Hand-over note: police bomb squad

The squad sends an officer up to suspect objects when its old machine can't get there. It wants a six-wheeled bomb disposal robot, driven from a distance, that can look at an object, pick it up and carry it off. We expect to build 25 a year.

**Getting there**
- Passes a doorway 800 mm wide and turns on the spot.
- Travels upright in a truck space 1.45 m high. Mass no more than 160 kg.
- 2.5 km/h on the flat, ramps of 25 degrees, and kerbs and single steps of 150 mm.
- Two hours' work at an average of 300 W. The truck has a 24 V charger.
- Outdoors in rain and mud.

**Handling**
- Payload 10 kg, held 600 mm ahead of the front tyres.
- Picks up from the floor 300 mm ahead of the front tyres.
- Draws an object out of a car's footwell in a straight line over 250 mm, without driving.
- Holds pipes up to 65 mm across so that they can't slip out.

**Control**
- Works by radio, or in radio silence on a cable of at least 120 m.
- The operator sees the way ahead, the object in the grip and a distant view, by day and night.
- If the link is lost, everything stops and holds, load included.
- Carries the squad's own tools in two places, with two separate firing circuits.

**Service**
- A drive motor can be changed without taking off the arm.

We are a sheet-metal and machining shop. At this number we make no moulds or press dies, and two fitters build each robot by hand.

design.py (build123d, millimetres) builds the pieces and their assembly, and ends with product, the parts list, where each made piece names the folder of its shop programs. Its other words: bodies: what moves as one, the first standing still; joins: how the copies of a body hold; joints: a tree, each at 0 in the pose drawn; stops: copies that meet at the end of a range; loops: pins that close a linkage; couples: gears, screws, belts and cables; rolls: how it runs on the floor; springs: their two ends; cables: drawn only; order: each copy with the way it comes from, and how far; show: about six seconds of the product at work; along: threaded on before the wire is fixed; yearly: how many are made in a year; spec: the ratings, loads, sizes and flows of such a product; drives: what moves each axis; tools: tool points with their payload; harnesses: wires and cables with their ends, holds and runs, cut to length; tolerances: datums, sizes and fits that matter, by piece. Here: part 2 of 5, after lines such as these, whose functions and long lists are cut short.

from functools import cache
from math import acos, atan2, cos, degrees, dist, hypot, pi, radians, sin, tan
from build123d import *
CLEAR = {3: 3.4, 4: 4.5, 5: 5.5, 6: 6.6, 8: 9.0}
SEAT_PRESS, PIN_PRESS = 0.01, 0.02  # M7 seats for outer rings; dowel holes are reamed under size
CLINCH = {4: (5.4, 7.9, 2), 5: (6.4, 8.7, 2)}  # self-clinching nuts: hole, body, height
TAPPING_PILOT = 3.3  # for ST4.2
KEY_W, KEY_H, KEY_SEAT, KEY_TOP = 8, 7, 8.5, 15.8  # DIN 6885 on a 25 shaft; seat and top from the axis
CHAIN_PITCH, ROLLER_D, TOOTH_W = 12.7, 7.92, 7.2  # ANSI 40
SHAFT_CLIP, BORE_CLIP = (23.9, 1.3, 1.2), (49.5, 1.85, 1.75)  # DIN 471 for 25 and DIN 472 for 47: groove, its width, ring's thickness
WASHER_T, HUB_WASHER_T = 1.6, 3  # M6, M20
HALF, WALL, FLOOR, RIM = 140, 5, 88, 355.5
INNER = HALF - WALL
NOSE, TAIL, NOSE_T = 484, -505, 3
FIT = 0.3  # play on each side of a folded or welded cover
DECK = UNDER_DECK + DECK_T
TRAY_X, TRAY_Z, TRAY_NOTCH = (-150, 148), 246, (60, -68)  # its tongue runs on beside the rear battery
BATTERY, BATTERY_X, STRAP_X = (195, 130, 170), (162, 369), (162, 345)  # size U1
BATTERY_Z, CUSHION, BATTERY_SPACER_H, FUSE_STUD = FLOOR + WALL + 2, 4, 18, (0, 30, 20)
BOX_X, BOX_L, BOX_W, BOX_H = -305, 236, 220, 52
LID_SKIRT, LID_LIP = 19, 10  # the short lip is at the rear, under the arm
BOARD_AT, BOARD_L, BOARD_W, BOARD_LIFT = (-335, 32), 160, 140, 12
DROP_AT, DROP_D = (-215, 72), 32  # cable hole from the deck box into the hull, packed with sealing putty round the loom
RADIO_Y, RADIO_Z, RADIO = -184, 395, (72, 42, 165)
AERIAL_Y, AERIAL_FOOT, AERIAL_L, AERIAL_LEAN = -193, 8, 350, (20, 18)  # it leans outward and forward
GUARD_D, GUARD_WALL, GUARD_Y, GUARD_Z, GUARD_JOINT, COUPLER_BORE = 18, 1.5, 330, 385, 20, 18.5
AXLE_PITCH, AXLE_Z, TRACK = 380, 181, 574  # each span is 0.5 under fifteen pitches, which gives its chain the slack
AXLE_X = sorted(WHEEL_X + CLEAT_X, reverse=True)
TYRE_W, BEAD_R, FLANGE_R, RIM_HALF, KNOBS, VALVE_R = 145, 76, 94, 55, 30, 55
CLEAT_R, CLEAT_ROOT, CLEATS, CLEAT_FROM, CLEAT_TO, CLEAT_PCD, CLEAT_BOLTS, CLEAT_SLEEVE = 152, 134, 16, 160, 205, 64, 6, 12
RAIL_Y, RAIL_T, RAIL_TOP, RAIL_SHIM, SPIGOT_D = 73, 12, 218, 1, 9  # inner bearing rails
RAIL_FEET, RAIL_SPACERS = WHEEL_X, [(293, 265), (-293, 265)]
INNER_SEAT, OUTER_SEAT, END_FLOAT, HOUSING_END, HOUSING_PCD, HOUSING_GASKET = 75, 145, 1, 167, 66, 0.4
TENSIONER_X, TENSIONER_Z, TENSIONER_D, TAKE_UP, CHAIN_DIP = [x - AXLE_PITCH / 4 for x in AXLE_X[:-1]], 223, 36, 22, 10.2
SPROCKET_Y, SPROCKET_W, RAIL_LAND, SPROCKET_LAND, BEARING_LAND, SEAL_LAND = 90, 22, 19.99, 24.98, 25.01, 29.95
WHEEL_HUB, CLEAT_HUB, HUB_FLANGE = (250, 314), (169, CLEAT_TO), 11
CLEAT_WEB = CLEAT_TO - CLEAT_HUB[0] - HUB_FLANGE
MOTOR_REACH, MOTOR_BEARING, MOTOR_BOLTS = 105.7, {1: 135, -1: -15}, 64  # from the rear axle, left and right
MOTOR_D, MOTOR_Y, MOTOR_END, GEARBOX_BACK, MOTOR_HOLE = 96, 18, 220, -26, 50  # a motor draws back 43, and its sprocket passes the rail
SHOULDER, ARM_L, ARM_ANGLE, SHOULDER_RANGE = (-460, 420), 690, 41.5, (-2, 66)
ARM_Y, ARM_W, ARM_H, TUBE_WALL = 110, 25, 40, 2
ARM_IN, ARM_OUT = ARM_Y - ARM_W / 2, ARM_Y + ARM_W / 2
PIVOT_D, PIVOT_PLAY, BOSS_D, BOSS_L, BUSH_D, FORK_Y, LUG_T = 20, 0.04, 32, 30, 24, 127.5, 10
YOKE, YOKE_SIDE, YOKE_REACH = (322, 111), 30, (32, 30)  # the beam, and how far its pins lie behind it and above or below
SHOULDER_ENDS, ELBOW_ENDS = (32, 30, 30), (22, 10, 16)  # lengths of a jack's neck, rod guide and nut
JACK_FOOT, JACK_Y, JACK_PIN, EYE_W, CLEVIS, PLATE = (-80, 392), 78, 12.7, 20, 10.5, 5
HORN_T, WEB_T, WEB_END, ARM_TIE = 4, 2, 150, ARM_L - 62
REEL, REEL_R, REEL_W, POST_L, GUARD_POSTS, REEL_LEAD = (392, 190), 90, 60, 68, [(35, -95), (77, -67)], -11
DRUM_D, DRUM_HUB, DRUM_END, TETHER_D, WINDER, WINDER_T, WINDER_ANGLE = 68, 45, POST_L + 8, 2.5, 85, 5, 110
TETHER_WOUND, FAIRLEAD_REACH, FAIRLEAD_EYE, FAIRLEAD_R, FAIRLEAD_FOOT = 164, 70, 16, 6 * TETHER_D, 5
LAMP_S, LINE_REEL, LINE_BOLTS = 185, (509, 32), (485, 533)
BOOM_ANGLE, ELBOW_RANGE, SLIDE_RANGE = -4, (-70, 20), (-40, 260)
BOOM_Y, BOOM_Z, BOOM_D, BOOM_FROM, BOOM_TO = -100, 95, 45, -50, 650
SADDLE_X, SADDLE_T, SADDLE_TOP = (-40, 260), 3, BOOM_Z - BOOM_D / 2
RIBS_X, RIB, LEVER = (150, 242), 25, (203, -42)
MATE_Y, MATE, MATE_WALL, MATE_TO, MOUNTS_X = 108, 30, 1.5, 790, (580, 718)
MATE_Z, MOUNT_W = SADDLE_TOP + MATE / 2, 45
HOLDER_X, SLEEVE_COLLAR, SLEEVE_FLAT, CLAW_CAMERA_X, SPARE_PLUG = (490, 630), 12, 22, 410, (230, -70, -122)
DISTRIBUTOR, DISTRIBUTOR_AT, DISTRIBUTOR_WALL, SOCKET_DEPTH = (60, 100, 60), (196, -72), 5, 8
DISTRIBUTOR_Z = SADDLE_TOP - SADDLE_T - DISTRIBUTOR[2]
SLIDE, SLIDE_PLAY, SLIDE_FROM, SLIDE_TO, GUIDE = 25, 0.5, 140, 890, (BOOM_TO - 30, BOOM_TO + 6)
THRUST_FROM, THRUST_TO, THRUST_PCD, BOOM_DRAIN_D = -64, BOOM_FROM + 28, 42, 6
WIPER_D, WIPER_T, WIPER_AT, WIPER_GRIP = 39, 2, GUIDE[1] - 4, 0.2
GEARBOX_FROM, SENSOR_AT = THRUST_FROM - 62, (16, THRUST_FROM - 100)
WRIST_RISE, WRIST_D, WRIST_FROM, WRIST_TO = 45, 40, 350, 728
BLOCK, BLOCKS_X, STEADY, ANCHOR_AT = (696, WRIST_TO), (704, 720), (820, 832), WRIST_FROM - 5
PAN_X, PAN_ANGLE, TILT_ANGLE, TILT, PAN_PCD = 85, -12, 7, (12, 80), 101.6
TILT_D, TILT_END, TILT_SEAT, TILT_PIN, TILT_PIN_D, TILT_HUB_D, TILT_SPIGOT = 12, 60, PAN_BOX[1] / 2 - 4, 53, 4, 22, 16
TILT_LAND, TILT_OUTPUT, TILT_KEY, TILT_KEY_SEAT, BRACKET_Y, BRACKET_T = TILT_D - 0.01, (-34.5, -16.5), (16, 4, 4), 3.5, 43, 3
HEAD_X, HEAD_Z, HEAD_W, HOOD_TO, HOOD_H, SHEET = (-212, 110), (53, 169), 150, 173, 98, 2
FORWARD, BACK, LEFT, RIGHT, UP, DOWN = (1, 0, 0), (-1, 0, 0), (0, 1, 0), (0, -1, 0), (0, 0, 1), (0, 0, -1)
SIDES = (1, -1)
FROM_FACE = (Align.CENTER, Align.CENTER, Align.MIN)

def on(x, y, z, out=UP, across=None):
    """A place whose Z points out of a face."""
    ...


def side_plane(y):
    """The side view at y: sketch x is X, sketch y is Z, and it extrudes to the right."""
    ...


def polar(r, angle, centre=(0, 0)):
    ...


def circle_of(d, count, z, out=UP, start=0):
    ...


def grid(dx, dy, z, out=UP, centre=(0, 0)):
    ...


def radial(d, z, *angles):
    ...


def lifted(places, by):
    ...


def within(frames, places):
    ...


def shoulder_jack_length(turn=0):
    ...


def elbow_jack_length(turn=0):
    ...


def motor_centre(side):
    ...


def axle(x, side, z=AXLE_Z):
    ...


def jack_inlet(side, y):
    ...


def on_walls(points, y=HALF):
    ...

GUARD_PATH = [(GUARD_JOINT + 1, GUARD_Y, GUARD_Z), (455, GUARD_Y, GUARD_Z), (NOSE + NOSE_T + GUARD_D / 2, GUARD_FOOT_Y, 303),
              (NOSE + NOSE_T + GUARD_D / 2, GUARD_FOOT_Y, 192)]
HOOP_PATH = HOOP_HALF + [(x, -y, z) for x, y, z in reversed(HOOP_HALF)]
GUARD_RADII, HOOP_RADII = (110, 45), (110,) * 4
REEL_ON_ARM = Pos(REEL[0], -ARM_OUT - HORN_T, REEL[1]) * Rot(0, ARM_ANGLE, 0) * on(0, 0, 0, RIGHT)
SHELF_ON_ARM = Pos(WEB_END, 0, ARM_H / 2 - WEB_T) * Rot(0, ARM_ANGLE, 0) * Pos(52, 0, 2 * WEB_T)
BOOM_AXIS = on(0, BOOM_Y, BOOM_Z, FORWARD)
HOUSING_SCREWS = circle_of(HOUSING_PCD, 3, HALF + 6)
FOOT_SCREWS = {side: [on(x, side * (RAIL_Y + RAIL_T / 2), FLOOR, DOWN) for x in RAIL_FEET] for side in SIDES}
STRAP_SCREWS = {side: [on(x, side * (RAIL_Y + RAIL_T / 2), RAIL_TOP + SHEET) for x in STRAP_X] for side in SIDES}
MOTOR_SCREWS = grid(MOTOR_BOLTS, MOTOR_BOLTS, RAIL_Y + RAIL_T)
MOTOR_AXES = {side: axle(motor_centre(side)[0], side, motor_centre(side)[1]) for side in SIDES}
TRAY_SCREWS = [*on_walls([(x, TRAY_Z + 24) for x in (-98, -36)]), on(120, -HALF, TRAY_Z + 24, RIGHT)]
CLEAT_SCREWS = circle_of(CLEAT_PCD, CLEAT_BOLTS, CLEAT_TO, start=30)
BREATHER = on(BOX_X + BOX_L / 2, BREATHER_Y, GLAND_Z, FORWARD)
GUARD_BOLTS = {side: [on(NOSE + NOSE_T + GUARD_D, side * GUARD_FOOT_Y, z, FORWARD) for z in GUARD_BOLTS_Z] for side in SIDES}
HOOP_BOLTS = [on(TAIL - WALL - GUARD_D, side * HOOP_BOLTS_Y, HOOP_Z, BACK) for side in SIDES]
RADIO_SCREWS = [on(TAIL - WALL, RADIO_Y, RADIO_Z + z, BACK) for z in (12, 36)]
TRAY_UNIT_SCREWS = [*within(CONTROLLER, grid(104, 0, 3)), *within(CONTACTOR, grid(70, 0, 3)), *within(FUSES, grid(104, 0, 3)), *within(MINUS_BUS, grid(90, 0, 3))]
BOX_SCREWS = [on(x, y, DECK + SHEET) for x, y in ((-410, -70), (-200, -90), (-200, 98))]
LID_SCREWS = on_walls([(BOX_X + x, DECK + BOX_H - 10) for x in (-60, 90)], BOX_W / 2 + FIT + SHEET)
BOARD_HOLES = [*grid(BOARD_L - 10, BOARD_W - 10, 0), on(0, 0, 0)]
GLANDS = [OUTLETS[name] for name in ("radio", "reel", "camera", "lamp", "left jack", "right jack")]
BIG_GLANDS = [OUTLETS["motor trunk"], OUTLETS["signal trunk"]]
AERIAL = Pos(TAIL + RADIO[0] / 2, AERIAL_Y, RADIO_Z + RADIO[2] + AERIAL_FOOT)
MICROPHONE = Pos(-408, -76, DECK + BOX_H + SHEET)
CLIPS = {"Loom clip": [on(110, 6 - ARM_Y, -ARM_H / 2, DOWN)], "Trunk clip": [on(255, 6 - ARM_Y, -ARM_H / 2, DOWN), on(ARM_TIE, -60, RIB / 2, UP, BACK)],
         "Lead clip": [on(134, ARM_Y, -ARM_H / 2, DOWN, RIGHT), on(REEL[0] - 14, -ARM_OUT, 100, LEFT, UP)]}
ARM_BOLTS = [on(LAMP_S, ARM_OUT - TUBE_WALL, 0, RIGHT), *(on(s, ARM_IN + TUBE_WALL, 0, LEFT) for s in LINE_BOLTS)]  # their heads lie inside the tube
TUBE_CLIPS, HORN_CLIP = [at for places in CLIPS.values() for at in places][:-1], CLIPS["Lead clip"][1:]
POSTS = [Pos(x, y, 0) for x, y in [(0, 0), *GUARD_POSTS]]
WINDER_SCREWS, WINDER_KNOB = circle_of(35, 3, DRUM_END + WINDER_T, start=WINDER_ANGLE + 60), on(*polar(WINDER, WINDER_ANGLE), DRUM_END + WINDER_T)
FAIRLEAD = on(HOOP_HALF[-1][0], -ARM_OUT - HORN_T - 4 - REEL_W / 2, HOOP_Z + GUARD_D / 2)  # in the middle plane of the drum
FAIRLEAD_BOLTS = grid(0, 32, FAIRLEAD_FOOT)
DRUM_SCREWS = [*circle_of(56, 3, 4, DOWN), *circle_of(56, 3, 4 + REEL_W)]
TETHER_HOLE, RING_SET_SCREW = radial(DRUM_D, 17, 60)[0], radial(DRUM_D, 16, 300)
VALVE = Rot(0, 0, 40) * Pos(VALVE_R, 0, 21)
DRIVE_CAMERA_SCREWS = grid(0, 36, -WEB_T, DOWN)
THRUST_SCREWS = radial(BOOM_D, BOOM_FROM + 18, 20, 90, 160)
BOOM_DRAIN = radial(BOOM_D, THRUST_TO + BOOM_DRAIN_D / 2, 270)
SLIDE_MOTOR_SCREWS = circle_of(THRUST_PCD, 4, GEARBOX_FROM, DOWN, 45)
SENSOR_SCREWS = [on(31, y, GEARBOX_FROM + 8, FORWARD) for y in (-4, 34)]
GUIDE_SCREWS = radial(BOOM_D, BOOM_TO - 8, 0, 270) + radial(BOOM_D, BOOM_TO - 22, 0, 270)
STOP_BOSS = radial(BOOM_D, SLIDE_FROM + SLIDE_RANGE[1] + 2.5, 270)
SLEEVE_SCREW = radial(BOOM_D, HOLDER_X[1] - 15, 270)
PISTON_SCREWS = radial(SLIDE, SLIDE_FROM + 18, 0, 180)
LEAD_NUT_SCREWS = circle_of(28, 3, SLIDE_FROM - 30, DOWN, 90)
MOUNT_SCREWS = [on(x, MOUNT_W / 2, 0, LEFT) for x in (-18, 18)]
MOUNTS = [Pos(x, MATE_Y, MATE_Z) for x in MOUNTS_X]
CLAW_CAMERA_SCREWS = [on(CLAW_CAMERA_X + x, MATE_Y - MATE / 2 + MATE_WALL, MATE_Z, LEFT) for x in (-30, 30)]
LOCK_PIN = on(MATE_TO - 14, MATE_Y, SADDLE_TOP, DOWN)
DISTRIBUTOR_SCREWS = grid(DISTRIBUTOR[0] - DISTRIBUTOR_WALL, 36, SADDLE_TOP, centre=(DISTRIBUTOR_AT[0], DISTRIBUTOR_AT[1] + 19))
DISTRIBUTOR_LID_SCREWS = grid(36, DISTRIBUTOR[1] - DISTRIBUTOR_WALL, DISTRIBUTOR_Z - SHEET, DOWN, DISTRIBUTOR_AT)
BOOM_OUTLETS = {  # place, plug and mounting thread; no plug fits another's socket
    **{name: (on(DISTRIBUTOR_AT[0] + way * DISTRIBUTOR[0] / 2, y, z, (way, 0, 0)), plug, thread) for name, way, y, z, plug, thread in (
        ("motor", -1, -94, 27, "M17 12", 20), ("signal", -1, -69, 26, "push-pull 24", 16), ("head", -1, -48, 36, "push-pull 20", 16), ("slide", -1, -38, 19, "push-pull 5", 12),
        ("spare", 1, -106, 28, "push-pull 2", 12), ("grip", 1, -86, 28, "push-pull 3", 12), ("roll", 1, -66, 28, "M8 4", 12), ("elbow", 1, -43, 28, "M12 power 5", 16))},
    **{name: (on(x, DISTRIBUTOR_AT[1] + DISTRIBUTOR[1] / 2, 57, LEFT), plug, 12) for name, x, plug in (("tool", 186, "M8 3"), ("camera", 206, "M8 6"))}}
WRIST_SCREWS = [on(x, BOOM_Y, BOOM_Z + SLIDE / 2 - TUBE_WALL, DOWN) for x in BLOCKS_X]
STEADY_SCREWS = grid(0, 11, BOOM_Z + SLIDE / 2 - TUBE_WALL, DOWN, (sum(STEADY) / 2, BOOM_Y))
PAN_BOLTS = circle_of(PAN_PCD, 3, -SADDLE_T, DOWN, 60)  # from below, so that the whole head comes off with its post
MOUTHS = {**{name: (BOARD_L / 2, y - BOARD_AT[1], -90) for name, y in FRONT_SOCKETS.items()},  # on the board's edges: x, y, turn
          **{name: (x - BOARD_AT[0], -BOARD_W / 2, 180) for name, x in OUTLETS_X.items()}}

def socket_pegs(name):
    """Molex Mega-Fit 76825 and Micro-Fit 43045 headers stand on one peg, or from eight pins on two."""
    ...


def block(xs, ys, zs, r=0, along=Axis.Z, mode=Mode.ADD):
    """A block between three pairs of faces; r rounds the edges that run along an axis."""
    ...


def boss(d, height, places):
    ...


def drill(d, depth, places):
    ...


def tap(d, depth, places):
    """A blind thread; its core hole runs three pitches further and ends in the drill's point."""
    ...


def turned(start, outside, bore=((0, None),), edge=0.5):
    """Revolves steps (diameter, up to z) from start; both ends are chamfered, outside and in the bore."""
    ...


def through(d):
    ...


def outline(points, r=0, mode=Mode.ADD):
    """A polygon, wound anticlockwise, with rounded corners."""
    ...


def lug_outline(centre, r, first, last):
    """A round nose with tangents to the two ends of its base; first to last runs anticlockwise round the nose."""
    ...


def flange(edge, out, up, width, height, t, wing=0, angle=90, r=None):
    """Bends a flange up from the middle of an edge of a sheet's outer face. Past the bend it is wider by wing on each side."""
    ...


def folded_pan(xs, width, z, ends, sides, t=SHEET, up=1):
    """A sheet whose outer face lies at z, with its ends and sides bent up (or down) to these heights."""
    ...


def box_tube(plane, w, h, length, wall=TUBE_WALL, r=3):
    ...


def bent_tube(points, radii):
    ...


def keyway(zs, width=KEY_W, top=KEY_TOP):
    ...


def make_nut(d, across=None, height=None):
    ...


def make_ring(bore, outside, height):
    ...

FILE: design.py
def make_battery():
    length, width, height = BATTERY
    with BuildPart() as battery:
        block((-length / 2, length / 2), (-width / 2, width / 2), (0, height), 6)
        boss(16, 5, grid(0, 80, height, centre=(-80, 0)))
        drill(6, 12, grid(0, 80, height + 5, centre=(-80, 0)))
    return battery.part


def make_battery_strap():
    top, y, width = BATTERY_Z + BATTERY[2] + CUSHION + SHEET, BATTERY[1] / 2, 25
    with BuildPart() as strap:
        block((-width / 2, width / 2), (-y, y), (top - SHEET, top))
        for side in SIDES:
            flange((0, side * y, top), (0, side, 0), DOWN, width, top - RAIL_TOP - 2 * SHEET, SHEET)
            flange((0, side * (y + SHEET), RAIL_TOP + 2 * SHEET), DOWN, (0, side, 0), width, 24, SHEET)
        drill(CLEAR[5], SHEET, grid(0, 2 * RAIL_Y + RAIL_T, RAIL_TOP + SHEET))
    return strap.part


def make_power_tray():
    with BuildPart() as tray:
        folded_pan(TRAY_X, 2 * (INNER - FIT), TRAY_Z, 0, 36, t=3)
        block((TRAY_NOTCH[0], TRAY_X[1] + 10), (TRAY_NOTCH[1], HALF + 10), (TRAY_Z, DECK), 3, mode=Mode.SUBTRACT)
        drill(CLINCH[5][0], WALL + FIT + 3, TRAY_SCREWS)
        drill(CLINCH[4][0], 6, TRAY_UNIT_SCREWS)
    return tray.part


def make_tray_unit(length, width, height, fins=0):
    """A bought unit on a base plate with a screw at each end."""
    with BuildPart() as unit:
        block((-length / 2 - 13, length / 2 + 13), (-width / 2, width / 2), (0, 3), 3)
        block((-length / 2, length / 2), (-width / 2, width / 2), (3, height), 3)
        drill(CLEAR[4], 3, grid(length + 14, 0, 3))
        if fins:
            with Locations((0, 0, height)), GridLocations(0, width / fins, 1, fins):
                Box(length - 10, 2.5, 12, align=FROM_FACE)
    return unit.part


def make_stop_button():
    with BuildPart() as button:
        turned(-45, [(22, 0), (30, 8), (18, 16), (40, 28)], edge=2)
    return button.part


def make_key_switch():
    with BuildPart() as switch:
        turned(-45, [(22, 0), (30, 10)], edge=2)
        block((-1, 1), (-11, 11), (10, 34), 5, Axis.X)
    return switch.part


def make_charge_socket():
    with BuildPart() as socket:  # with its cap on
        turned(-35, [(22, 0), (30, 3), (26, 12)], edge=1)
    return socket.part


def make_deck_box():
    """The corners of box and lid are filled with sealant after coating; they are drawn open"""
    with BuildPart() as box:
        folded_pan((BOX_X - BOX_L / 2, BOX_X + BOX_L / 2), BOX_W, DECK, BOX_H - SHEET, BOX_H - SHEET)
        drill(CLEAR[5], SHEET, BOX_SCREWS)
        drill(DROP_D, SHEET, [on(*DROP_AT, DECK + SHEET)])
        drill(4.2, SHEET, within(Pos(*BOARD_AT, DECK + SHEET), BOARD_HOLES))
        drill(12.3, SHEET, [*GLANDS, BREATHER])
        drill(16.3, SHEET, BIG_GLANDS)
        drill(CLINCH[4][0], 2 * SHEET + FIT, LID_SCREWS)
    return box.part


def make_box_lid():
    """With the arm down it is raised 7, drawn 14 forward, tipped up at the front, drawn on over the jacks' boots and taken out to the left."""
    with BuildPart() as lid:
        folded_pan((BOX_X - BOX_L / 2 - FIT - SHEET, BOX_X + BOX_L / 2 + FIT + SHEET), BOX_W + 2 * (FIT + SHEET), DECK + BOX_H + SHEET, LID_SKIRT, LID_SKIRT, up=-1)
        block((TAIL, BOX_X - BOX_L / 2 - FIT), (-HALF, HALF), (DECK, DECK + BOX_H + SHEET - LID_LIP), mode=Mode.SUBTRACT)
        drill(CLEAR[4], SHEET, LID_SCREWS)
        drill(8.3, SHEET, [MICROPHONE])
    return lid.part


def make_lid_gasket(length, width):
    with BuildPart() as gasket:
        with BuildSketch():
            RectangleRounded(length - 1, width - 1, 2)
            Rectangle(length - 13, width - 13, mode=Mode.SUBTRACT)
        extrude(amount=-SHEET)
    return gasket.part


def make_control_board():
    with BuildPart() as board:
        block((-BOARD_L / 2, BOARD_L / 2), (-BOARD_W / 2, BOARD_W / 2), (0, 1.6))
        drill(3.2, 1.6, lifted(BOARD_HOLES, 1.6))
        drill(3, 1.6, [peg for name in MOUTHS for peg in socket_pegs(name)])
    return board.part


def make_microphone():
    with BuildPart() as microphone:
        turned(-8, [(8, 0), (16, 6)], edge=0)
        boss(33, 26, [on(-13, 0, 19, FORWARD)])
        drill(24, 3, [on(13, 0, 19, FORWARD)])
        boss(12, 3, [on(10, 0, 19, FORWARD)])
    return microphone.part


def make_radio():
    length, width, height = RADIO
    with BuildPart() as radio:
        block((TAIL, TAIL + length), (RADIO_Y - width / 2, RADIO_Y + width / 2), (RADIO_Z, RADIO_Z + height), 4)
        boss(13, AERIAL_FOOT, lifted([AERIAL], -AERIAL_FOOT))
        drill(4, 10, [AERIAL])
        drill(5, 15, RADIO_SCREWS)
    return radio.part


def make_aerial():
    """The whip is locked outward on its knuckle, clear of the reel's crank at every angle of the arm."""
    with BuildPart() as aerial:
        turned(-8, [(4, 0), (12, 10)])
        for d, start, length in ((7, 0, 52), (13, 52, 5), (3.5, 0, AERIAL_L)):  # loading coil, collar, whip
            boss(d, length, [Pos(0, 0, 4) * Rot(*AERIAL_LEAN, 0) * Pos(0, 0, start)])
    return aerial.part


def make_guard_rail(side):
    with BuildPart() as rail:
        bent_tube([(x, side * y, z) for x, y, z in GUARD_PATH], GUARD_RADII)
        drill(CLEAR[6], GUARD_D, GUARD_BOLTS[side])
    return rail.part


def make_left_guard_rail():
    return make_guard_rail(1)


def make_right_guard_rail():
    return make_guard_rail(-1)


def make_guard_hoop():
    with BuildPart() as hoop:
        bent_tube(HOOP_PATH, HOOP_RADII)
        drill(CLEAR[6], GUARD_D, HOOP_BOLTS + within(FAIRLEAD, lifted(FAIRLEAD_BOLTS, -FAIRLEAD_FOOT)))
    return hoop.part


def make_guard_coupler():
    with BuildPart() as coupler:
        turned(-30, [(27, 30)], through(COUPLER_BORE))
        drill(4, 6, radial(27, -16, 270) + radial(27, 16, 270))
    return coupler.part


# ================================================================ running gear
def make_inner_rail(side):
    """Carries the floating bearings of one side, its gearmotor and its chain tensioners; motor and tensioners are set in slots."""
    (mx, mz), foot, end = motor_centre(side), FLOOR + WALL + RAIL_SHIM, AXLE_PITCH + 37
    tops = sorted([*((x, z + 14, 30) for x, z in RAIL_SPACERS), *((x, TENSIONER_Z + 15, 26) for x in TENSIONER_X[1:3])], reverse=True)
    ears = [p for x, z, base in tops for p in ((x + base, RAIL_TOP), (x + 13, z), (x - 13, z), (x - base, RAIL_TOP))]
    tower = [(mx + 70, RAIL_TOP), (mx + 45, mz + 45), (mx - 45, mz + 45), (mx - 45, mz - 45), (-end, 150)] if side > 0 else [(-end, RAIL_TOP)]
    arches = [p for a, b in ((-AXLE_PITCH if side > 0 else mx + 25, 0), (0, AXLE_PITCH)) for p in ((a + 25, foot), (a + 55, 148), (b - 55, 148), (b - 25, foot))]
    with BuildPart() as rail:
        with BuildSketch(side_plane(side * (RAIL_Y + RAIL_T / 2))):
            outline([(-end, foot), *arches, (end, foot), (end, RAIL_TOP), *ears, *tower], 8)
            with Locations([(x, AXLE_Z - 8) for x in TENSIONER_X[:3]]):
                SlotOverall(90, 24, mode=Mode.SUBTRACT)
            with Locations([(x, TENSIONER_Z + 2 - TAKE_UP / 2) for x in TENSIONER_X]):
                SlotCenterToCenter(TAKE_UP + 6, 8.3, rotation=90, mode=Mode.SUBTRACT)
            with Locations(polar(1.5, MOTOR_BEARING[side], (mx, mz))), GridLocations(MOTOR_BOLTS, MOTOR_BOLTS, 2, 2):
                SlotCenterToCenter(5, 7, rotation=MOTOR_BEARING[side], mode=Mode.SUBTRACT)
        extrude(amount=RAIL_T / 2, both=True)
        seats = lifted([axle(x, side) for x in AXLE_X], RAIL_Y + RAIL_T)
        drill(42 - SEAT_PRESS, RAIL_Y + RAIL_T - INNER_SEAT, seats)  # for 6004 bearings
        drill(36, RAIL_T, seats)
        drill(MOTOR_HOLE, RAIL_T, lifted([MOTOR_AXES[side]], RAIL_Y + RAIL_T))
        drill(SPIGOT_D, RAIL_T, on_walls(RAIL_SPACERS, RAIL_Y + RAIL_T))
        tap(6, 13, lifted(FOOT_SCREWS[side], -WALL - RAIL_SHIM))
        tap(5, 10, lifted(STRAP_SCREWS[side], -SHEET))
    return rail.part


def make_left_inner_rail():
    return make_inner_rail(1)


def make_right_inner_rail():
    return make_inner_rail(-1)


def make_rail_spacer():
    """Its spigots place the rail by holes that are cut in one flat with those of the axle housings; the feet are shimmed to suit."""
    with BuildPart() as spacer:
        turned(RAIL_Y + 1, [(SPIGOT_D - 0.02, RAIL_Y + RAIL_T), (16, INNER), (SPIGOT_D - 0.02, HALF - 1)])
        tap(6, 16, [on(0, 0, HALF - 1), on(0, 0, RAIL_Y + 1, DOWN)])
    return spacer.part


def make_tensioner():
    """A roller on a hexagon stud with a key socket in its outer end, drawn as one piece"""
    face = RAIL_Y + RAIL_T
    with BuildPart() as tensioner:
        with Locations((0, 0, face)):
            add(make_nut(8, 22, 7))
        turned(face, [(17, face + 8), (TENSIONER_D, INNER - 4)], [(8, face + 21), (0, None)])
        with BuildSketch(Plane.XY.offset(INNER - 4)):
            RegularPolygon(4, 6, major_radius=False)
        extrude(amount=-8, mode=Mode.SUBTRACT)
    return tensioner.part


def make_axle_housing():
    groove, width, _ = BORE_CLIP
    with BuildPart() as housing:  # seat for a 6005 bearing, which locates the axle both ways, and a 30 x 47 seal
        turned(INNER + 0.5, [(52, HALF + HOUSING_GASKET), (78, HALF + 6), (56, HOUSING_END)],
               [(41, OUTER_SEAT), (47 - SEAT_PRESS, OUTER_SEAT + 12), (groove, OUTER_SEAT + 12 + width), (47 - SEAT_PRESS, None)])
        drill(CLEAR[5], 6, HOUSING_SCREWS)
    return housing.part


def make_housing_gasket():
    with BuildPart() as gasket:
        turned(0, [(79, 0.5)], through(52.3), edge=0)
        drill(CLEAR[5], 0.5, circle_of(HOUSING_PCD, 3, 0.5))
    return gasket.part


def key_seats(hub):
    """The place and length of an axle's two keys."""
    return [(on(KEY_SEAT, 0, z, FORWARD, UP), length) for z, length in ((SPROCKET_Y + SPROCKET_W, 40), (sum(hub) / 2 - 1, 40 if hub == WHEEL_HUB else 32))]


def make_axle(hub):
    with BuildPart() as shaft:
        turned(INNER_SEAT, [(RAIL_LAND, INNER_SEAT + 12 + END_FLOAT), (SPROCKET_LAND, OUTER_SEAT - SHAFT_CLIP[1]), (SHAFT_CLIP[0], OUTER_SEAT),
                                (BEARING_LAND, OUTER_SEAT + 12), (SEAL_LAND, hub[0]), (24.97, hub[1] - 2), (17.8, hub[1] + 1.5), (20, hub[1] + HUB_WASHER_T + 13)], edge=1)
        for place, length in key_seats(hub):
            with BuildSketch(Plane(place)):
                SlotOverall(length, KEY_W)
            extrude(amount=KEY_H, mode=Mode.SUBTRACT)
    return shaft.part


def make_wheel_axle():
    return make_axle(WHEEL_HUB)


def make_cleat_axle():
    return make_axle(CLEAT_HUB)


def pitch_radius(teeth):
    return CHAIN_PITCH / 2 / sin(pi / teeth)


def make_sprocket(teeth, rings=1, bore=25, hub=41, key=(KEY_W, KEY_TOP)):
    r, seat = pitch_radius(teeth), ROLLER_D / 2 + 0.05
    with BuildPart() as sprocket:
        with BuildSketch(*[Plane.XY.offset((k + 0.5) * SPROCKET_W) for k in range(rings)]):
            Circle(r + 3)
            with PolarLocations(r, teeth):
                Circle(seat, mode=Mode.SUBTRACT)
                Polygon((-1.8, -3.5), (4, -6.4), (4, 6.4), (-1.8, 3.5), align=None, mode=Mode.SUBTRACT)
        extrude(amount=TOOTH_W / 2, both=True)
        Cylinder(hub / 2, rings * SPROCKET_W, align=FROM_FACE)
        Hole(bore / 2 + 0.02)
        keyway((0, rings * SPROCKET_W), *key)
        drill(5, hub / 2, radial(hub, 3.7, 180))
    return sprocket.part


def make_chain(teeth, other, reach, bearing, dip=0):
    """A roller chain round a sprocket at the origin and another that lies reach away, in the direction bearing.

    A tensioner presses the middle of the upper strand down by dip. The joining link's clip faces the wall.
    """
    far, spread = polar(reach, bearing), degrees(acos((pitch_radius(teeth) - pitch_radius(other)) / reach))

    def wrapped(count, centre, start, end):
        return [polar(pitch_radius(count), 360 * k / count, centre) for k in range(-2 * count, 3 * count) if start - 5 <= 360 * k / count <= end + 5]

    def strand(a, b, down=0):
        links = round(dist(a, b) / CHAIN_PITCH)
        return [(a[0] + (b[0] - a[0]) * k / links + down * (1 - abs(2 * k / links - 1)), a[1] + (b[1] - a[1]) * k / links) for k in range(1, links)]

    near_side, far_side = wrapped(teeth, (0, 0), bearing + spread, bearing + 360 - spread), wrapped(other, far, bearing - spread, bearing + spread)
    rollers = near_side + strand(near_side[-1], far_side[0]) + far_side + strand(far_side[-1], near_side[0], dip)
    with BuildPart() as chain:
        with BuildSketch(Plane.XY.offset(4), Plane.XY.offset(-7)):  # the link plates of each side as one band
            for grow, mode in ((5.5, Mode.ADD), (-5.5, Mode.SUBTRACT)):
                a, b = pitch_radius(teeth) + grow, pitch_radius(other) + grow
                with BuildLine():
                    one = CenterArc((0, 0), a, bearing + spread, 360 - 2 * spread)
                    two = CenterArc(far, b, bearing - spread, 2 * spread)
                    Line(one @ 1, two @ 0)
                    Polyline(two @ 1, (two @ 1 + one @ 0) / 2 + Vector(dip, 0), one @ 0)
                make_face(mode=mode)
        extrude(amount=3)
        with BuildSketch():
            with Locations(rollers):
                RegularPolygon(ROLLER_D / 2, 8)
        extrude(amount=4, both=True)
    return chain.part


def make_motor_chain(side):
    return make_chain(20, 10, MOTOR_REACH, -side * (MOTOR_BEARING[side] + 90))


def make_drive_motor(side):
    """Right-angle gearbox, motor and brake; the motor points forward."""
    with BuildPart() as motor:
        block((-45, 45), (-45, 45), (GEARBOX_BACK, RAIL_Y), 8)
        for d, length in ((MOTOR_D, 135), (80, MOTOR_END - 45)):
            boss(d, length, [on(0, -side * 45, MOTOR_Y, (0, -side, 0))])
        drill(25.1, 40, [on(0, 0, RAIL_Y)])
        drill(6, RAIL_T + 16, MOTOR_SCREWS)
    return motor.part


def make_drive_shaft():
    with BuildPart() as shaft:
        turned(RAIL_Y - 39.9, [(25, SPROCKET_Y), (17, SPROCKET_Y + SPROCKET_W)])
        block((5, 10.5), (-2.5, 2.5), (SPROCKET_Y + 1, SPROCKET_Y + SPROCKET_W - 1))
    return shaft.part


def make_tyre():
    crown, bulge, wall, seat = AXLE_Z - 9, TYRE_W / 2, 7, BEAD_R - 0.3  # the beads are stretched onto the rim
    rows = [(0, 0, AXLE_Z - 0.2, 0), (22, 11, AXLE_Z - 2.2, 0.5), (43, 26, AXLE_Z - 9, 0), (61, 50, AXLE_Z - 22, 0.5)]  # across, lean, radius, stagger
    with BuildPart() as tyre:
        with BuildSketch(Plane.XZ):
            for inset, mode in ((0, Mode.ADD), (wall, Mode.SUBTRACT)):
                bead, shoulder = RIM_HALF - inset, (crown - 16 - inset * 0.7, 53 - inset * 0.7)
                with BuildLine():
                    Polyline((FLANGE_R + 1, bead), (seat, bead), (seat, -bead), (FLANGE_R + 1, -bead))
                    ThreePointArc((shoulder[0], -shoulder[1]), (crown - inset, 0), shoulder)
                    for side in SIDES:
                        ThreePointArc((FLANGE_R + 1, side * bead), (124, side * (bulge - 2 - inset)), (shoulder[0], side * shoulder[1]))
                make_face(mode=mode)
        revolve(axis=Axis.Z)
        with Locations([Rot(0, 0, 360 * (k + stagger) / KNOBS) * Pos(r, 0, side * across) * Rot(0, -side * lean, 0)
                        for across, lean, r, stagger in rows for side in (SIDES if across else (1,)) for k in range(KNOBS)]):
            Box(12, 19, 16, align=(Align.MAX, Align.CENTER, Align.CENTER))
    return tyre.part


def make_rim():
    lip, hub = RIM_HALF + 3, [z - TRACK / 2 for z in WHEEL_HUB]
    half = [(BEAD_R, RIM_HALF), (FLANGE_R, RIM_HALF), (FLANGE_R, lip + 2), (FLANGE_R - 4, lip + 2), (FLANGE_R - 7, lip), (BEAD_R, lip), (BEAD_R - 3, RIM_HALF - 2), (BEAD_R - 3, 34), (BEAD_R - 8, 28)]
    with BuildPart() as rim:
        with BuildSketch(Plane.XZ):
            outline([*half, (BEAD_R - 10, 12), (44, 12), (32, 20), (21, 20), (21, hub[1]), (12.5, hub[1]), (12.5, hub[0]), (21, hub[0]), (21, 8), (BEAD_R - 8, 8),
                     *[(r, -z) for r, z in reversed(half)]])
        revolve(axis=Axis.Z)
        keyway(hub)
        drill(8, 12, [VALVE * on(BEAD_R - VALVE_R, 0, 0, FORWARD)])
    return rim.part


def make_valve():
    """An angled valve, whose foot passes through the well of the rim into the tyre."""
    with BuildPart() as valve:
        turned(-5, [(11, 5), (9, 27)])
        boss(8.5, BEAD_R - VALVE_R - 0.5, [on(0, 0, 0, FORWARD)])
    return valve.part


def make_cleat_wheel():
    step = 360 / CLEATS
    with BuildPart() as wheel:
        with BuildSketch(Plane.XY.offset(CLEAT_FROM)) as face:
            outline([polar(r, (k + part) * step) for k in range(CLEATS) for r, part in ((CLEAT_ROOT, -0.27), (CLEAT_R, -0.17), (CLEAT_R, 0.17), (CLEAT_ROOT, 0.27))])
            fillet([v for v in face.vertices() if hypot(v.X, v.Y) < CLEAT_ROOT + 1], 9.5)
            with PolarLocations(85, 6):
                Circle(35, mode=Mode.SUBTRACT)
            Circle(44.2 / 2, mode=Mode.SUBTRACT)
        extrude(amount=CLEAT_TO - CLEAT_FROM)
        drill(84, CLEAT_HUB[0] + HUB_FLANGE - CLEAT_FROM, [on(0, 0, CLEAT_FROM, DOWN)])
        drill(CLEAT_SLEEVE, CLEAT_TO - CLEAT_FROM, CLEAT_SCREWS)  # steel sleeves take the clamp and drive the wheel
    return wheel.part


def make_cleat_hub():
    with BuildPart() as hub:
        turned(CLEAT_HUB[0], [(78, CLEAT_HUB[0] + HUB_FLANGE), (44, CLEAT_HUB[1])], through(25))
        keyway(CLEAT_HUB)
        drill(6, HUB_FLANGE, lifted(CLEAT_SCREWS, -CLEAT_WEB))
    return hub.part


# ================================================================ lower arm and jacks
def make_arm_rail(side):
    with BuildPart() as rail:
        box_tube(Plane((-26, side * ARM_Y, 0), LEFT, FORWARD), ARM_W, ARM_H, ARM_L + 52)
        drill(BOSS_D, ARM_W, [on(s, side * ARM_OUT, 0, (0, side, 0)) for s in (0, ARM_L)])
        if side > 0:
            drill(CLEAR[6], TUBE_WALL, ARM_BOLTS)
            drill(11, TUBE_WALL, lifted(ARM_BOLTS, ARM_W - TUBE_WALL))
        drill(TAPPING_PILOT, TUBE_WALL, TUBE_CLIPS)
    return rail.part


def make_left_arm_rail():
    return make_arm_rail(1)


def make_right_arm_rail():
    return make_arm_rail(-1)


def make_pivot_boss():
    with BuildPart() as sleeve:
        turned(-BOSS_L, [(BOSS_D - 0.1, 0)], through(BUSH_D))
    return sleeve.part


def make_pivot_bush():
    with BuildPart() as bush:
        turned(-25, [(BUSH_D, 0), (30, 2)], through(PIVOT_D + 0.02), edge=0.3)
    return bush.part


def make_cross_tube(side, length, screws=()):
    with BuildPart() as tube:
        box_tube(side_plane(length / 2), side, side, length)
        drill(3, TUBE_WALL, [on(-side / 2, 40, 0, BACK)])  # weld vent
        if screws:
            drill(TAPPING_PILOT, TUBE_WALL, screws)
    return tube.part

def make_arm_tie():
    return make_cross_tube(RIB, 2 * ARM_IN, within(Pos(-ARM_TIE, 0, 0), CLIPS["Trunk clip"][1:]))


def make_yoke_beam():
    return make_cross_tube(YOKE_SIDE, 2 * ARM_OUT)


def make_beam_lug(first, last, prong=()):
    """A lug with its hole at the origin, which fits round the yoke's beam."""
    with BuildPart() as lug:
        with BuildSketch():
            lug_outline((0, 0), 13, last, first)
            if prong:
                outline([first, *prong, last])
            with Locations(YOKE_REACH):
                RectangleRounded(YOKE_SIDE, YOKE_SIDE, 2.5, mode=Mode.SUBTRACT)
            Circle(JACK_PIN / 2, mode=Mode.SUBTRACT)
        extrude(amount=PLATE / 2, both=True)
    return lug.part


def make_yoke_lug():
    return make_beam_lug((42, 11), (14, 36), [(42, 36)])


def make_elbow_lug():
    return make_beam_lug((22, 15), (6, 52), [(22, 30), (42, 30), (42, 50)])


def make_left_horn():
    top = YOKE[1] + YOKE_SIDE / 2 + 6
    with BuildPart() as horn:
        with BuildSketch(side_plane(ARM_OUT + HORN_T)):
            outline([(YOKE[0] - 85, -12), (YOKE[0] + 35, -12), (YOKE[0] + 22, top), (YOKE[0] - 22, top)], 5)
        extrude(amount=HORN_T)
    return horn.part


def make_reel_horn():
    """Carries the right end of the yoke, and the tether reel."""
    with BuildPart() as horn:
        with BuildSketch(side_plane(-ARM_OUT)):
            outline([(YOKE[0] - 182, -12), (YOKE[0] + 43, -12), (REEL[0] - 5, 70), (REEL[0] + 72, 92), (REEL[0] + 72, 122), (REEL[0] + 10, REEL[1] + 32), (YOKE[0] - 57, 146)], 8)
            outline([(YOKE[0] - 117, 28), (YOKE[0] - 67, 28), (YOKE[0] - 67, 92)], 6, Mode.SUBTRACT)
        extrude(amount=HORN_T)
        drill(CLEAR[6], HORN_T, within(REEL_ON_ARM, POSTS))
        drill(8.4, HORN_T, [REEL_ON_ARM * Pos(REEL_LEAD, 0, 0)])
        drill(4, HORN_T, HORN_CLIP)
    return horn.part


def make_reel_stay():
    """A strap from the reel's horn to the top of the arm, drawn from its foot."""
    with BuildPart() as stay:
        block((-3, 0), (-ARM_W / 2, ARM_W / 2), (0, 46))
        flange((0, 0, 46), UP, BACK, ARM_W, 195, 3, angle=78)
    return stay.part


def make_arm_web():
    """Ties the rails together at their feet; its tongue carries the drive camera."""
    with BuildPart() as web:
        block((45, WEB_END - 4), (-ARM_Y, ARM_Y), (ARM_H / 2, ARM_H / 2 + WEB_T), 4)
        block((WEB_END - 4, WEB_END), (-32, 32), (ARM_H / 2, ARM_H / 2 + WEB_T))
        flange((WEB_END, 0, ARM_H / 2 + WEB_T), FORWARD, DOWN, 64, 84, WEB_T, angle=ARM_ANGLE)
        drill(CLEAR[4], WEB_T, within(SHELF_ON_ARM, DRIVE_CAMERA_SCREWS))
        drill(14, WEB_T, [SHELF_ON_ARM])
    return web.part


def make_pivot_shaft(half):
    with BuildPart() as shaft:  # 20 f7
        turned(-half, [(PIVOT_D - PIVOT_PLAY, half)], edge=1)
        tap(8, 16, [on(0, 0, half), on(0, 0, -half, DOWN)])
    return shaft.part


def make_shoulder_shaft():
    return make_pivot_shaft(FORK_Y + LUG_T)


def make_elbow_shaft():
    return make_pivot_shaft(FORK_Y + SADDLE_T)


def make_pivot_cap():
    return make_ring(CLEAR[8], 45, 4)


def make_jack_pin():
    half = CLEVIS + PLATE
    with BuildPart() as pin:  # groove for a DIN 6799 clip
        turned(-half - 5, [(JACK_PIN - 0.05, -half - 2.1), (10, -half - 0.8), (JACK_PIN - 0.05, half), (17, half + 3)])
    return pin.part


def jack_eye(x, neck):
    """The eye at x, with a square neck that reaches to neck."""
    boss(22, EYE_W, [on(x, -EYE_W / 2, 0, LEFT)])
    block((x, neck), (-7, 7), (-7, 7))
    drill(JACK_PIN + 0.05, EYE_W, [on(x, EYE_W / 2, 0, LEFT)])


def jack_tube(d, rod, start, length, limits, ends):
    """The cover tube; its bore stops the rod's nut at both ends of the stroke."""
    shut, stroke, (neck, guide, nut) = length(limits[0]), length(limits[1]) - length(limits[0]), ends
    boss(d, shut - neck - start, [on(start, 0, 0, FORWARD)])
    drill(rod + 0.1, guide + 2, [on(shut - neck, 0, 0, FORWARD)])
    drill(rod + 3.1, stroke + nut, [on(shut - neck - guide, 0, 0, FORWARD)])


def make_jack_rod(d, length, limits, ends):
    neck, guide, nut = ends
    start = length() - neck - guide - (length(limits[1]) - length(limits[0]))
    with BuildPart() as rod:
        boss(d + 3, nut, [on(start, 0, 0, BACK)])
        boss(d, length() - 16 - start, [on(start, 0, 0, FORWARD)])
        jack_eye(length(), length() - 17)
    return rod.part


def make_shoulder_jack():
    """Shut, it measures its stroke and 150 between the pins. Its motor is folded back into the toe of the boot"""
    with BuildPart() as jack:
        block((30, 42), (-20, 20), (-16, 56), 19, Axis.X)
        block((42, 56), (-17, 17), (-15, 46), 15, Axis.X)
        boss(39, 70, [on(30, 0, 36, BACK)])
        jack_eye(0, 31)
        jack_tube(26, 20, 55, shoulder_jack_length, SHOULDER_RANGE, SHOULDER_ENDS)
    return jack.part


def make_elbow_jack():
    with BuildPart() as jack:
        block((38, 66), (-20, 66), (-20, 32), 19, Axis.X)
        boss(46, 150, [on(66, 42, 8, FORWARD)])
        boss(36, 160, [on(66, 0, 0, FORWARD)])
        boss(48, 14, [on(x, 42, 8, FORWARD) for x in (66, 203)])  # the motor's end shields, and the band at the end of the cover
        boss(38, 10, [on(210, 0, 0, FORWARD)])
        jack_eye(0, 39)
        jack_tube(32, 26, 65, elbow_jack_length, ELBOW_RANGE, ELBOW_ENDS)
    return jack.part


BOOT_ROWS = [(-58, 23, 10, 60), (-34, 24, -12, 60), (0, 26, -25, 60), (30, 25, -23, 61), (62, 22, -19, 51), (90, 18, -17, 29), (112, 16, -16, 16)]  # along, half width, back, front


def make_jack_boot(side):
    with BuildPart() as boot:
        for wall, mode in ((0, Mode.ADD), (2.2, Mode.SUBTRACT)):
            for k, (x, half, back, front) in enumerate(BOOT_ROWS):
                with BuildSketch(Plane.YZ.offset(x + wall * ((k == 0) - (k == len(BOOT_ROWS) - 1)))):
                    with Locations((0, (back + front) / 2)):
                        RectangleRounded(2 * (half - wall), front - back - 2 * wall, 0.85 * min(half, (front - back) / 2) - wall)
            loft(mode=mode)
        boss(33.4, 24, [on(BOOT_ROWS[-1][0] - 2, 0, 0, FORWARD)])
        drill(30.2, 34, [on(BOOT_ROWS[-1][0] + 22, 0, 0, FORWARD)])
        with BuildSketch(side_plane(0)):  # the mouth, clear of deck and lugs as the jack leans back
            outline([(-70, 63), (-57, 63), (-46, 30), (-14, -14), (26, -15), (32, -40), (-70, -40)])
        extrude(amount=30, both=True, mode=Mode.SUBTRACT)
        block((BOOT_ROWS[-1][0], BOOT_ROWS[-1][0] + 22), (-1, 1), (-20, 0), mode=Mode.SUBTRACT)
        drill(10, 30, [jack_inlet(side, 30)])
    return boot.part


def make_left_jack_boot():
    return make_jack_boot(1)


def make_right_jack_boot():
    return make_jack_boot(-1)


def make_work_lamp():
    """Drawn along its beam from the back of the bowl; the stalk reaches to the arm."""
    with BuildPart() as lamp:
        with BuildSketch(Plane.XZ):
            with BuildLine():
                ThreePointArc((22, 0), (44, 24), (55, 62))
                Polyline((55, 62), (59, 62), (59, 76), (53, 76), (53, 66), (49, 66), (14, 26), (0, 26), (0, 0), (22, 0))
            make_face()
        revolve(axis=Axis.Z)
        boss(20, 44, [on(-68, 22, 20, FORWARD)])
        drill(6, 14, [on(-68, 22, 20, BACK)])
    return lamp.part


def make_lamp_reflector():
    with BuildPart() as reflector:
        with BuildSketch(Plane.XZ):
            outline([(0, 26), (14, 26), (49, 66), (47, 66), (13, 28), (8, 28), (8, 50), (0, 54)])
        revolve(axis=Axis.Z)
    return reflector.part


def make_line_reel():
    with BuildPart() as reel:
        turned(0, [(96, 8), (124, 12), (104, 50), (124, 54), (44, 62)], edge=1)
        block((-36, 36), (-LINE_REEL[1] - 12, 0), (0, 8))
        drill(6, 12, [on(s - LINE_REEL[0], -LINE_REEL[1], 0, DOWN) for s in LINE_BOLTS])
    return reel.part


def make_reel_post():
    with BuildPart() as post:
        turned(0, [(12, POST_L)])
        tap(6, 17, [on(0, 0, POST_L), on(0, 0, 0, DOWN)])
    return post.part


def make_reel_drum():
    with BuildPart() as drum:  # runs on its post and rubs on the horn; the slip ring lies in the recess
        turned(0, [(DRUM_HUB, 4 + SHEET), (DRUM_D, 4 + REEL_W - SHEET), (DRUM_HUB, DRUM_END)], [(35.95, 22), (12.2, POST_L - 0.7), (25, None)])
        tap(4, 10, lifted(DRUM_SCREWS, -SHEET))
        tap(4, 13, lifted(WINDER_SCREWS, -WINDER_T))
        drill(6, 20, [TETHER_HOLE])
        drill(4, 20, RING_SET_SCREW)
    return drum.part


def make_reel_slip_ring_core():
    with BuildPart() as core:  # its socket lies in a stub, which clocks it in the horn
        turned(0, [(30, 20)], through(12))
        boss(7.8, 14, [on(REEL_LEAD, 0, 0, DOWN)])
    return core.part


def make_reel_flange():
    with BuildPart() as disc:
        turned(0, [(2 * REEL_R, SHEET)], through(DRUM_HUB + 0.3), edge=0)
        drill(CLEAR[4], SHEET, circle_of(56, 3, SHEET))
    return disc.part


def make_reel_crank():
    with BuildPart() as crank:
        with BuildSketch(Plane.XY.offset(DRUM_END)):
            Circle(DRUM_HUB / 2 + 2)
            SlotCenterPoint(polar(WINDER / 2, WINDER_ANGLE), polar(WINDER, WINDER_ANGLE), 18)
        extrude(amount=WINDER_T)
        drill(20, WINDER_T, [on(0, 0, DRUM_END + WINDER_T)])
        drill(CLEAR[4], WINDER_T, WINDER_SCREWS)
        drill(5, WINDER_T, [WINDER_KNOB])
    return crank.part


def make_crank_knob():
    with BuildPart() as knob:
        turned(-WINDER_T - 1, [(5, 0), (10, 3), (14, 35)], edge=0.6)
    return knob.part


def make_tether():
    """The winding as its envelope, with room for the clamp over its first turns, and the plug of its free end."""
    first = DRUM_D + 2 * TETHER_D
    with BuildPart() as tether:
        add(make_ring(DRUM_D, TETHER_WOUND, REEL_W - 2 * SHEET))
        add(make_ring(first, first + 2, 9.2), mode=Mode.SUBTRACT)
        boss(12, 42, [on(*polar(TETHER_WOUND / 2 + 1, 150), 7)])
    return tether.part


def make_fairlead():
    """The tether comes off the back of the drum, drops through the ring and trails astern, clear of the wheels; its plug passes the eye."""
    ring = FAIRLEAD_EYE / 2 + FAIRLEAD_R
    with BuildPart() as fairlead:
        block((-10, 8), (-24, 24), (0, FAIRLEAD_FOOT), 4)
        block((ring + 2 - FAIRLEAD_REACH, 8), (-7, 7), (0, 20))
        with Locations((-FAIRLEAD_REACH, 0, 10)):
            Torus(ring, FAIRLEAD_R, rotation=(0, 0, 180))
        drill(CLEAR[6], FAIRLEAD_FOOT, FAIRLEAD_BOLTS)
    return fairlead.part


def make_reel_guard():
    """Covers the lower half of the reel; the crank turns outside it."""
    front, low, high = REEL_R + 4, -78, 18
    with BuildPart() as guard:
        with BuildSketch(Plane.XY.offset(POST_L)) as face:
            outline([(front, high), (front - 8, high), (30, -6), (-67, -13), (-96, 4), (-56, -78), (30, -120), (front - 8, low), (front, low)])
            fillet([v for v in face.vertices() if v.X < front - 10], 8)
            Circle(DRUM_HUB / 2 + 2, mode=Mode.SUBTRACT)
        extrude(amount=SHEET)
        flange((front, (low + high) / 2, POST_L + SHEET), FORWARD, DOWN, high - low, POST_L, SHEET)
        drill(CLEAR[6], SHEET, lifted(POSTS[1:], POST_L + SHEET))
        with BuildSketch(Plane.YZ.offset(front)):
            with Locations([(-44, z) for z in (20, 32, 44)]):
                SlotOverall(34, 6)
        extrude(amount=3 * SHEET, mode=Mode.SUBTRACT)
    return guard.part


# ================================================================ boom and slide
def make_saddle():
    lip = SADDLE_TOP - 36
    with BuildPart() as saddle:
        folded_pan(SADDLE_X, 2 * (FORK_Y + SADDLE_T), SADDLE_TOP, 0, 36, SADDLE_T, up=-1)
        with BuildSketch(side_plane(FORK_Y + SADDLE_T), side_plane(-FORK_Y)):
            lug_outline((0, 0), 26, (SADDLE_X[0], lip), (130, lip))
            Circle(PIVOT_D / 2, mode=Mode.SUBTRACT)
        extrude(amount=SADDLE_T)
        block((RIBS_X[0] + 18, RIBS_X[1] - 18), (-20, 80), (SADDLE_TOP - SADDLE_T, SADDLE_TOP), 10, mode=Mode.SUBTRACT)
        drill(60, SADDLE_T, [on(PAN_X, 0, SADDLE_TOP)])
        drill(2 * BOOM_DRAIN_D, SADDLE_T, within(BOOM_AXIS, BOOM_DRAIN))
        drill(CLEAR[6], SADDLE_T, within(Pos(PAN_X, 0, SADDLE_TOP), PAN_BOLTS))
        drill(CLEAR[3], SADDLE_T, DISTRIBUTOR_SCREWS)
    return saddle.part


def make_saddle_rib():
    with BuildPart() as rib:
        box_tube(side_plane(FORK_Y - SADDLE_T), RIB, RIB, 2 * (FORK_Y - SADDLE_T))
    return rib.part


def make_elbow_lever():
    top = SADDLE_TOP - SADDLE_T - RIB
    with BuildPart() as lever:
        with BuildSketch(side_plane(0)):
            lug_outline(LEVER, 14, (RIBS_X[0] - 9, top), (RIBS_X[1] + 9, top))
            with Locations(LEVER):
                Circle(JACK_PIN / 2, mode=Mode.SUBTRACT)
        extrude(amount=PLATE / 2, both=True)
    return lever.part


def make_boom_tube():
    """The bore is phosphated with the weldment and greased; it drains through the saddle."""
    with BuildPart() as tube:
        turned(BOOM_FROM, [(BOOM_D, BOOM_TO)], through(BOOM_D - 2 * TUBE_WALL), edge=0)
        drill(CLEAR[4], 4, THRUST_SCREWS)
        drill(CLEAR[3], 4, GUIDE_SCREWS)
        drill(8.1, 4, STOP_BOSS)
        drill(BOOM_DRAIN_D, 4, BOOM_DRAIN)
    return tube.part


def make_stop_boss():
    with BuildPart() as bung:  # carries the screw that stops the slide
        turned(-1.6, [(8, 0), (12, 4)], through(5), edge=0.3)
    return bung.part


def make_tool_holder():
    with BuildPart() as tube:
        turned(HOLDER_X[0], [(BOOM_D, HOLDER_X[1])], through(BOOM_D - 2 * TUBE_WALL), edge=0)
        drill(CLEAR[4], 4, SLEEVE_SCREW)
    return tube.part


def make_tool_sleeve():
    with BuildPart() as sleeve:
        turned(HOLDER_X[1] - 30, [(40.7, HOLDER_X[1]), (52, HOLDER_X[1] + SLEEVE_COLLAR)], through(20), edge=1.5)
        block((SLEEVE_FLAT, 27), (-20, 20), (HOLDER_X[1], HOLDER_X[1] + SLEEVE_COLLAR), mode=Mode.SUBTRACT)  # clears the boom tube
        drill(4, 14, SLEEVE_SCREW)
    return sleeve.part


def make_companion_tube():
    with BuildPart() as tube:
        box_tube(Plane((SADDLE_X[0], MATE_Y, MATE_Z), LEFT, FORWARD), MATE, MATE, MATE_TO - SADDLE_X[0], MATE_WALL)
        drill(CLEAR[5], 40, within(MOUNTS, MOUNT_SCREWS))
        drill(CLEAR[5], MATE_WALL, CLAW_CAMERA_SCREWS)
        drill(9.5, MATE_WALL, lifted(CLAW_CAMERA_SCREWS, MATE - MATE_WALL))
        drill(6.1, MATE, [LOCK_PIN])
    return tube.part


def make_tool_mount():
    with BuildPart() as mount:
        block((-32, 32), (-MOUNT_W / 2, MOUNT_W / 2), (-18, MATE / 2 + 7))
        block((-32, 32), (-MATE / 2 - 0.2, MATE / 2 + 0.2), (-18, MATE / 2), mode=Mode.SUBTRACT)
        drill(5, MOUNT_W, MOUNT_SCREWS)
        drill(CLEAR[5], MOUNT_W / 2, MOUNT_SCREWS)
        drill(4, 7, grid(44, 0, MATE / 2 + 7))
    return mount.part


def make_accessory_socket():
    with BuildPart() as socket:
        block((-28, 28), (-11, 11), (0, 3), 4)
        block((-15, 15), (-11, 11), (3, 20), 3, Axis.X)
        drill(CLEAR[4], 3, grid(44, 0, 3))
    return socket.part


def make_lock_pin():
    with BuildPart() as pin:
        turned(-MATE - 4, [(6, -MATE - 2), (6.7, -MATE - 0.1), (6, 0), (11, 26)])
        boss(10, 40, [on(0, -20, 28, LEFT)])
    return pin.part


def make_camera(length, width, height, lens, reach, screws, d, axis=None):
    """A camera that stands on z = 0 and looks along X."""
    with BuildPart() as camera:
        block((-length / 2, length / 2), (-width / 2, width / 2), (0, height), 4, Axis.X)
        boss(lens, reach, [on(length / 2, 0, axis or height / 2, FORWARD)])
        drill(lens - 8, 3, [on(length / 2 + reach, 0, axis or height / 2, FORWARD)])
        drill(d, 12, screws)
    return camera.part


def make_bezel(d, height):
    with BuildPart() as bezel:
        turned(0, [(d, height)], through(d - 12), edge=1.5)
    return bezel.part


def make_lens(d, height):
    with BuildPart() as lens:
        turned(0, [(d, height)], edge=0)
    return lens.part


def make_distributor():
    """A length of box section between the saddle and its lid, bedded in sealant at both ends."""
    with BuildPart() as box:
        box_tube(Plane((*DISTRIBUTOR_AT, DISTRIBUTOR_Z)), *DISTRIBUTOR, DISTRIBUTOR_WALL, 6)
        for place, _, thread in BOOM_OUTLETS.values():
            drill(thread, DISTRIBUTOR_WALL, [place])
        tap(3, 8, lifted(DISTRIBUTOR_SCREWS, -SADDLE_T) + lifted(DISTRIBUTOR_LID_SCREWS, -SHEET))
    return box.part


def make_distributor_lid():
    with BuildPart() as lid:
        with BuildSketch(Plane((*DISTRIBUTOR_AT, DISTRIBUTOR_Z))):
            RectangleRounded(DISTRIBUTOR[0], DISTRIBUTOR[1] + 3, 6)
        extrude(amount=-SHEET)
        drill(CLEAR[3], SHEET, DISTRIBUTOR_LID_SCREWS)
    return lid.part


def make_outlet(name):
    thread = BOOM_OUTLETS[name][2]
    with BuildPart() as socket:
        turned(-SOCKET_DEPTH, [(thread, 0), (thread + 3, 3)])
    return socket.part


def make_spare_plug():
    """Hangs free on its lead."""
    with BuildPart() as plug:
        block((-7, 7), (-12, 12), (-22, -6), 3)
        turned(-6, [(9, 4)])
    return plug.part


def make_thrust_block():
    with BuildPart() as plug:  # seats for two 6000 bearings and a 14 x 20 seal
        turned(THRUST_FROM, [(54, BOOM_FROM), (40.7, THRUST_TO)], [(26, THRUST_FROM + 16.1), (20, None)])
        drill(4, 14, THRUST_SCREWS)
        tap(4, 9, lifted(SLIDE_MOTOR_SCREWS, -62))
    return plug.part


def make_slide_motor():
    """Worm gearmotor with a hollow output; its motor lies across the boom."""
    with BuildPart() as motor:
        block((-28, 28), (-30, 44), (GEARBOX_FROM, THRUST_FROM), 4)
        boss(42, 135, [on(28, 12, THRUST_FROM - 22, FORWARD)])
        boss(24, 30, [on(-12, 31, GEARBOX_FROM, DOWN)])
        block((-30, -28), (-25, 39), (GEARBOX_FROM + 3, THRUST_FROM - 3), 3, Axis.X)  # the gearbox's cover and its screws
        boss(5.5, 1.6, within(on(-30, 7, (GEARBOX_FROM + THRUST_FROM) / 2, BACK), grid(52, 44, 0)))
        drill(22, 8, [on(0, 0, THRUST_FROM)])
        drill(16.1, 30, [on(0, 0, THRUST_FROM)])
        drill(CLEAR[4], 62, SLIDE_MOTOR_SCREWS)
        drill(4, 13, SENSOR_SCREWS)
    return motor.part


def make_hollow_output(outside, bore, flat, zs):
    with BuildPart() as sleeve:
        turned(zs[0], [(outside, zs[1])], through(bore + 0.04), edge=0)
        block((flat + 0.02, bore / 2 + 1), (-bore / 3, bore / 3), zs)
    return sleeve.part


def make_keyed_output():
    with BuildPart() as sleeve:
        turned(TILT_OUTPUT[0], [(20, TILT_OUTPUT[1])], through(TILT_D + 0.02), edge=0)
        keyway(TILT_OUTPUT, TILT_KEY[1], TILT_KEY_SEAT + TILT_KEY[2] + 0.3)
    return sleeve.part


def make_draw_wire():
    """Its wire is out by 469 to 769 over the slide's stroke."""
    with BuildPart() as sensor:
        block((28, 31), (-12, 42), (GEARBOX_FROM - 40, GEARBOX_FROM + 15))
        for d, height in ((80, 4), (70, 22)):
            boss(d, height, [on(31, *SENSOR_AT, FORWARD)])
        boss(80, 4, [on(53, *SENSOR_AT, FORWARD)])
        drill(CLEAR[4], 3, SENSOR_SCREWS)
    return sensor.part


def make_lead_screw():
    with BuildPart() as screw:  # Tr12x3 with a machined end
        turned(THRUST_FROM - 26, [(8, THRUST_FROM - 7), (10, THRUST_FROM + 16), (14, THRUST_TO + 4), (12, SLIDE_FROM + SLIDE_RANGE[1] + 10)])
        block((3, 5), (-4, 4), (THRUST_FROM - 26, THRUST_FROM - 8), mode=Mode.SUBTRACT)
    return screw.part


def make_lead_nut():
    with BuildPart() as nut:
        turned(SLIDE_FROM - 30, [(36, SLIDE_FROM - 25), (18, SLIDE_FROM - 6)], through(12.1))
        drill(CLEAR[4], 5, LEAD_NUT_SCREWS)
    return nut.part


def make_slide_piston():
    with BuildPart() as piston:
        turned(SLIDE_FROM - 25, [(40.6, SLIDE_FROM), (20.6, SLIDE_FROM + 30)], [(18.1, SLIDE_FROM - 5), (13, None)])
        drill(4, 8, PISTON_SCREWS)
        tap(4, 9, lifted(LEAD_NUT_SCREWS, -5))
    return piston.part


def make_slide_guide():
    with BuildPart() as guide:
        turned(GUIDE[0], [(40.7, BOOM_TO), (44, GUIDE[1])], [(0, WIPER_AT - 1.5), (WIPER_D - 4, WIPER_AT), (WIPER_D - 2 * WIPER_GRIP, WIPER_AT + WIPER_T), (WIPER_D - 4, None)])
        block(*[(-(SLIDE + SLIDE_PLAY) / 2, (SLIDE + SLIDE_PLAY) / 2)] * 2, GUIDE, 2, mode=Mode.SUBTRACT)
        drill(3, 11, GUIDE_SCREWS)
    return guide.part


def make_slide_wiper():
    with BuildPart() as wiper:  # sits tight in the guide's groove and hugs the slide
        with BuildSketch():
            Circle(WIPER_D / 2)
            RectangleRounded(SLIDE - 2 * WIPER_GRIP, SLIDE - 2 * WIPER_GRIP, 3 - WIPER_GRIP, mode=Mode.SUBTRACT)
        extrude(amount=WIPER_T)
    return wiper.part


def make_slide_plug():
    """Shuts the slide behind the last screw hole; the open end drains by the holes in its underside."""
    half = SLIDE / 2 - TUBE_WALL + 0.2
    with BuildPart() as plug:
        block((-half, half), (-half, half), (-20, 0), 1.2)
    return plug.part


def make_slide_tube():
    with BuildPart() as tube:
        box_tube(Plane(BOOM_AXIS).offset(SLIDE_FROM), SLIDE, SLIDE, SLIDE_TO - SLIDE_FROM)
        drill(CLEAR[4], TUBE_WALL, within(BOOM_AXIS, PISTON_SCREWS))
        drill(CLEAR[4], TUBE_WALL, STEADY_SCREWS)
        drill(7.5, TUBE_WALL, lifted(STEADY_SCREWS, SLIDE - TUBE_WALL))
        drill(CLEAR[5], TUBE_WALL, WRIST_SCREWS)
        drill(9, TUBE_WALL, lifted(WRIST_SCREWS, SLIDE - TUBE_WALL))
    return tube.part


# ================================================================ wrist and claw
def make_wrist_block():
    base = SLIDE / 2 - WRIST_RISE
    with BuildPart() as seat:
        block((-12, 12), (base, -16.8), BLOCK)
        drill(WRIST_D, BLOCK[1] - BLOCK[0], [on(0, 0, BLOCK[1])])
        drill(CLEAR[5], 16, [on(0, base, x, RIGHT) for x in BLOCKS_X])
    return seat.part
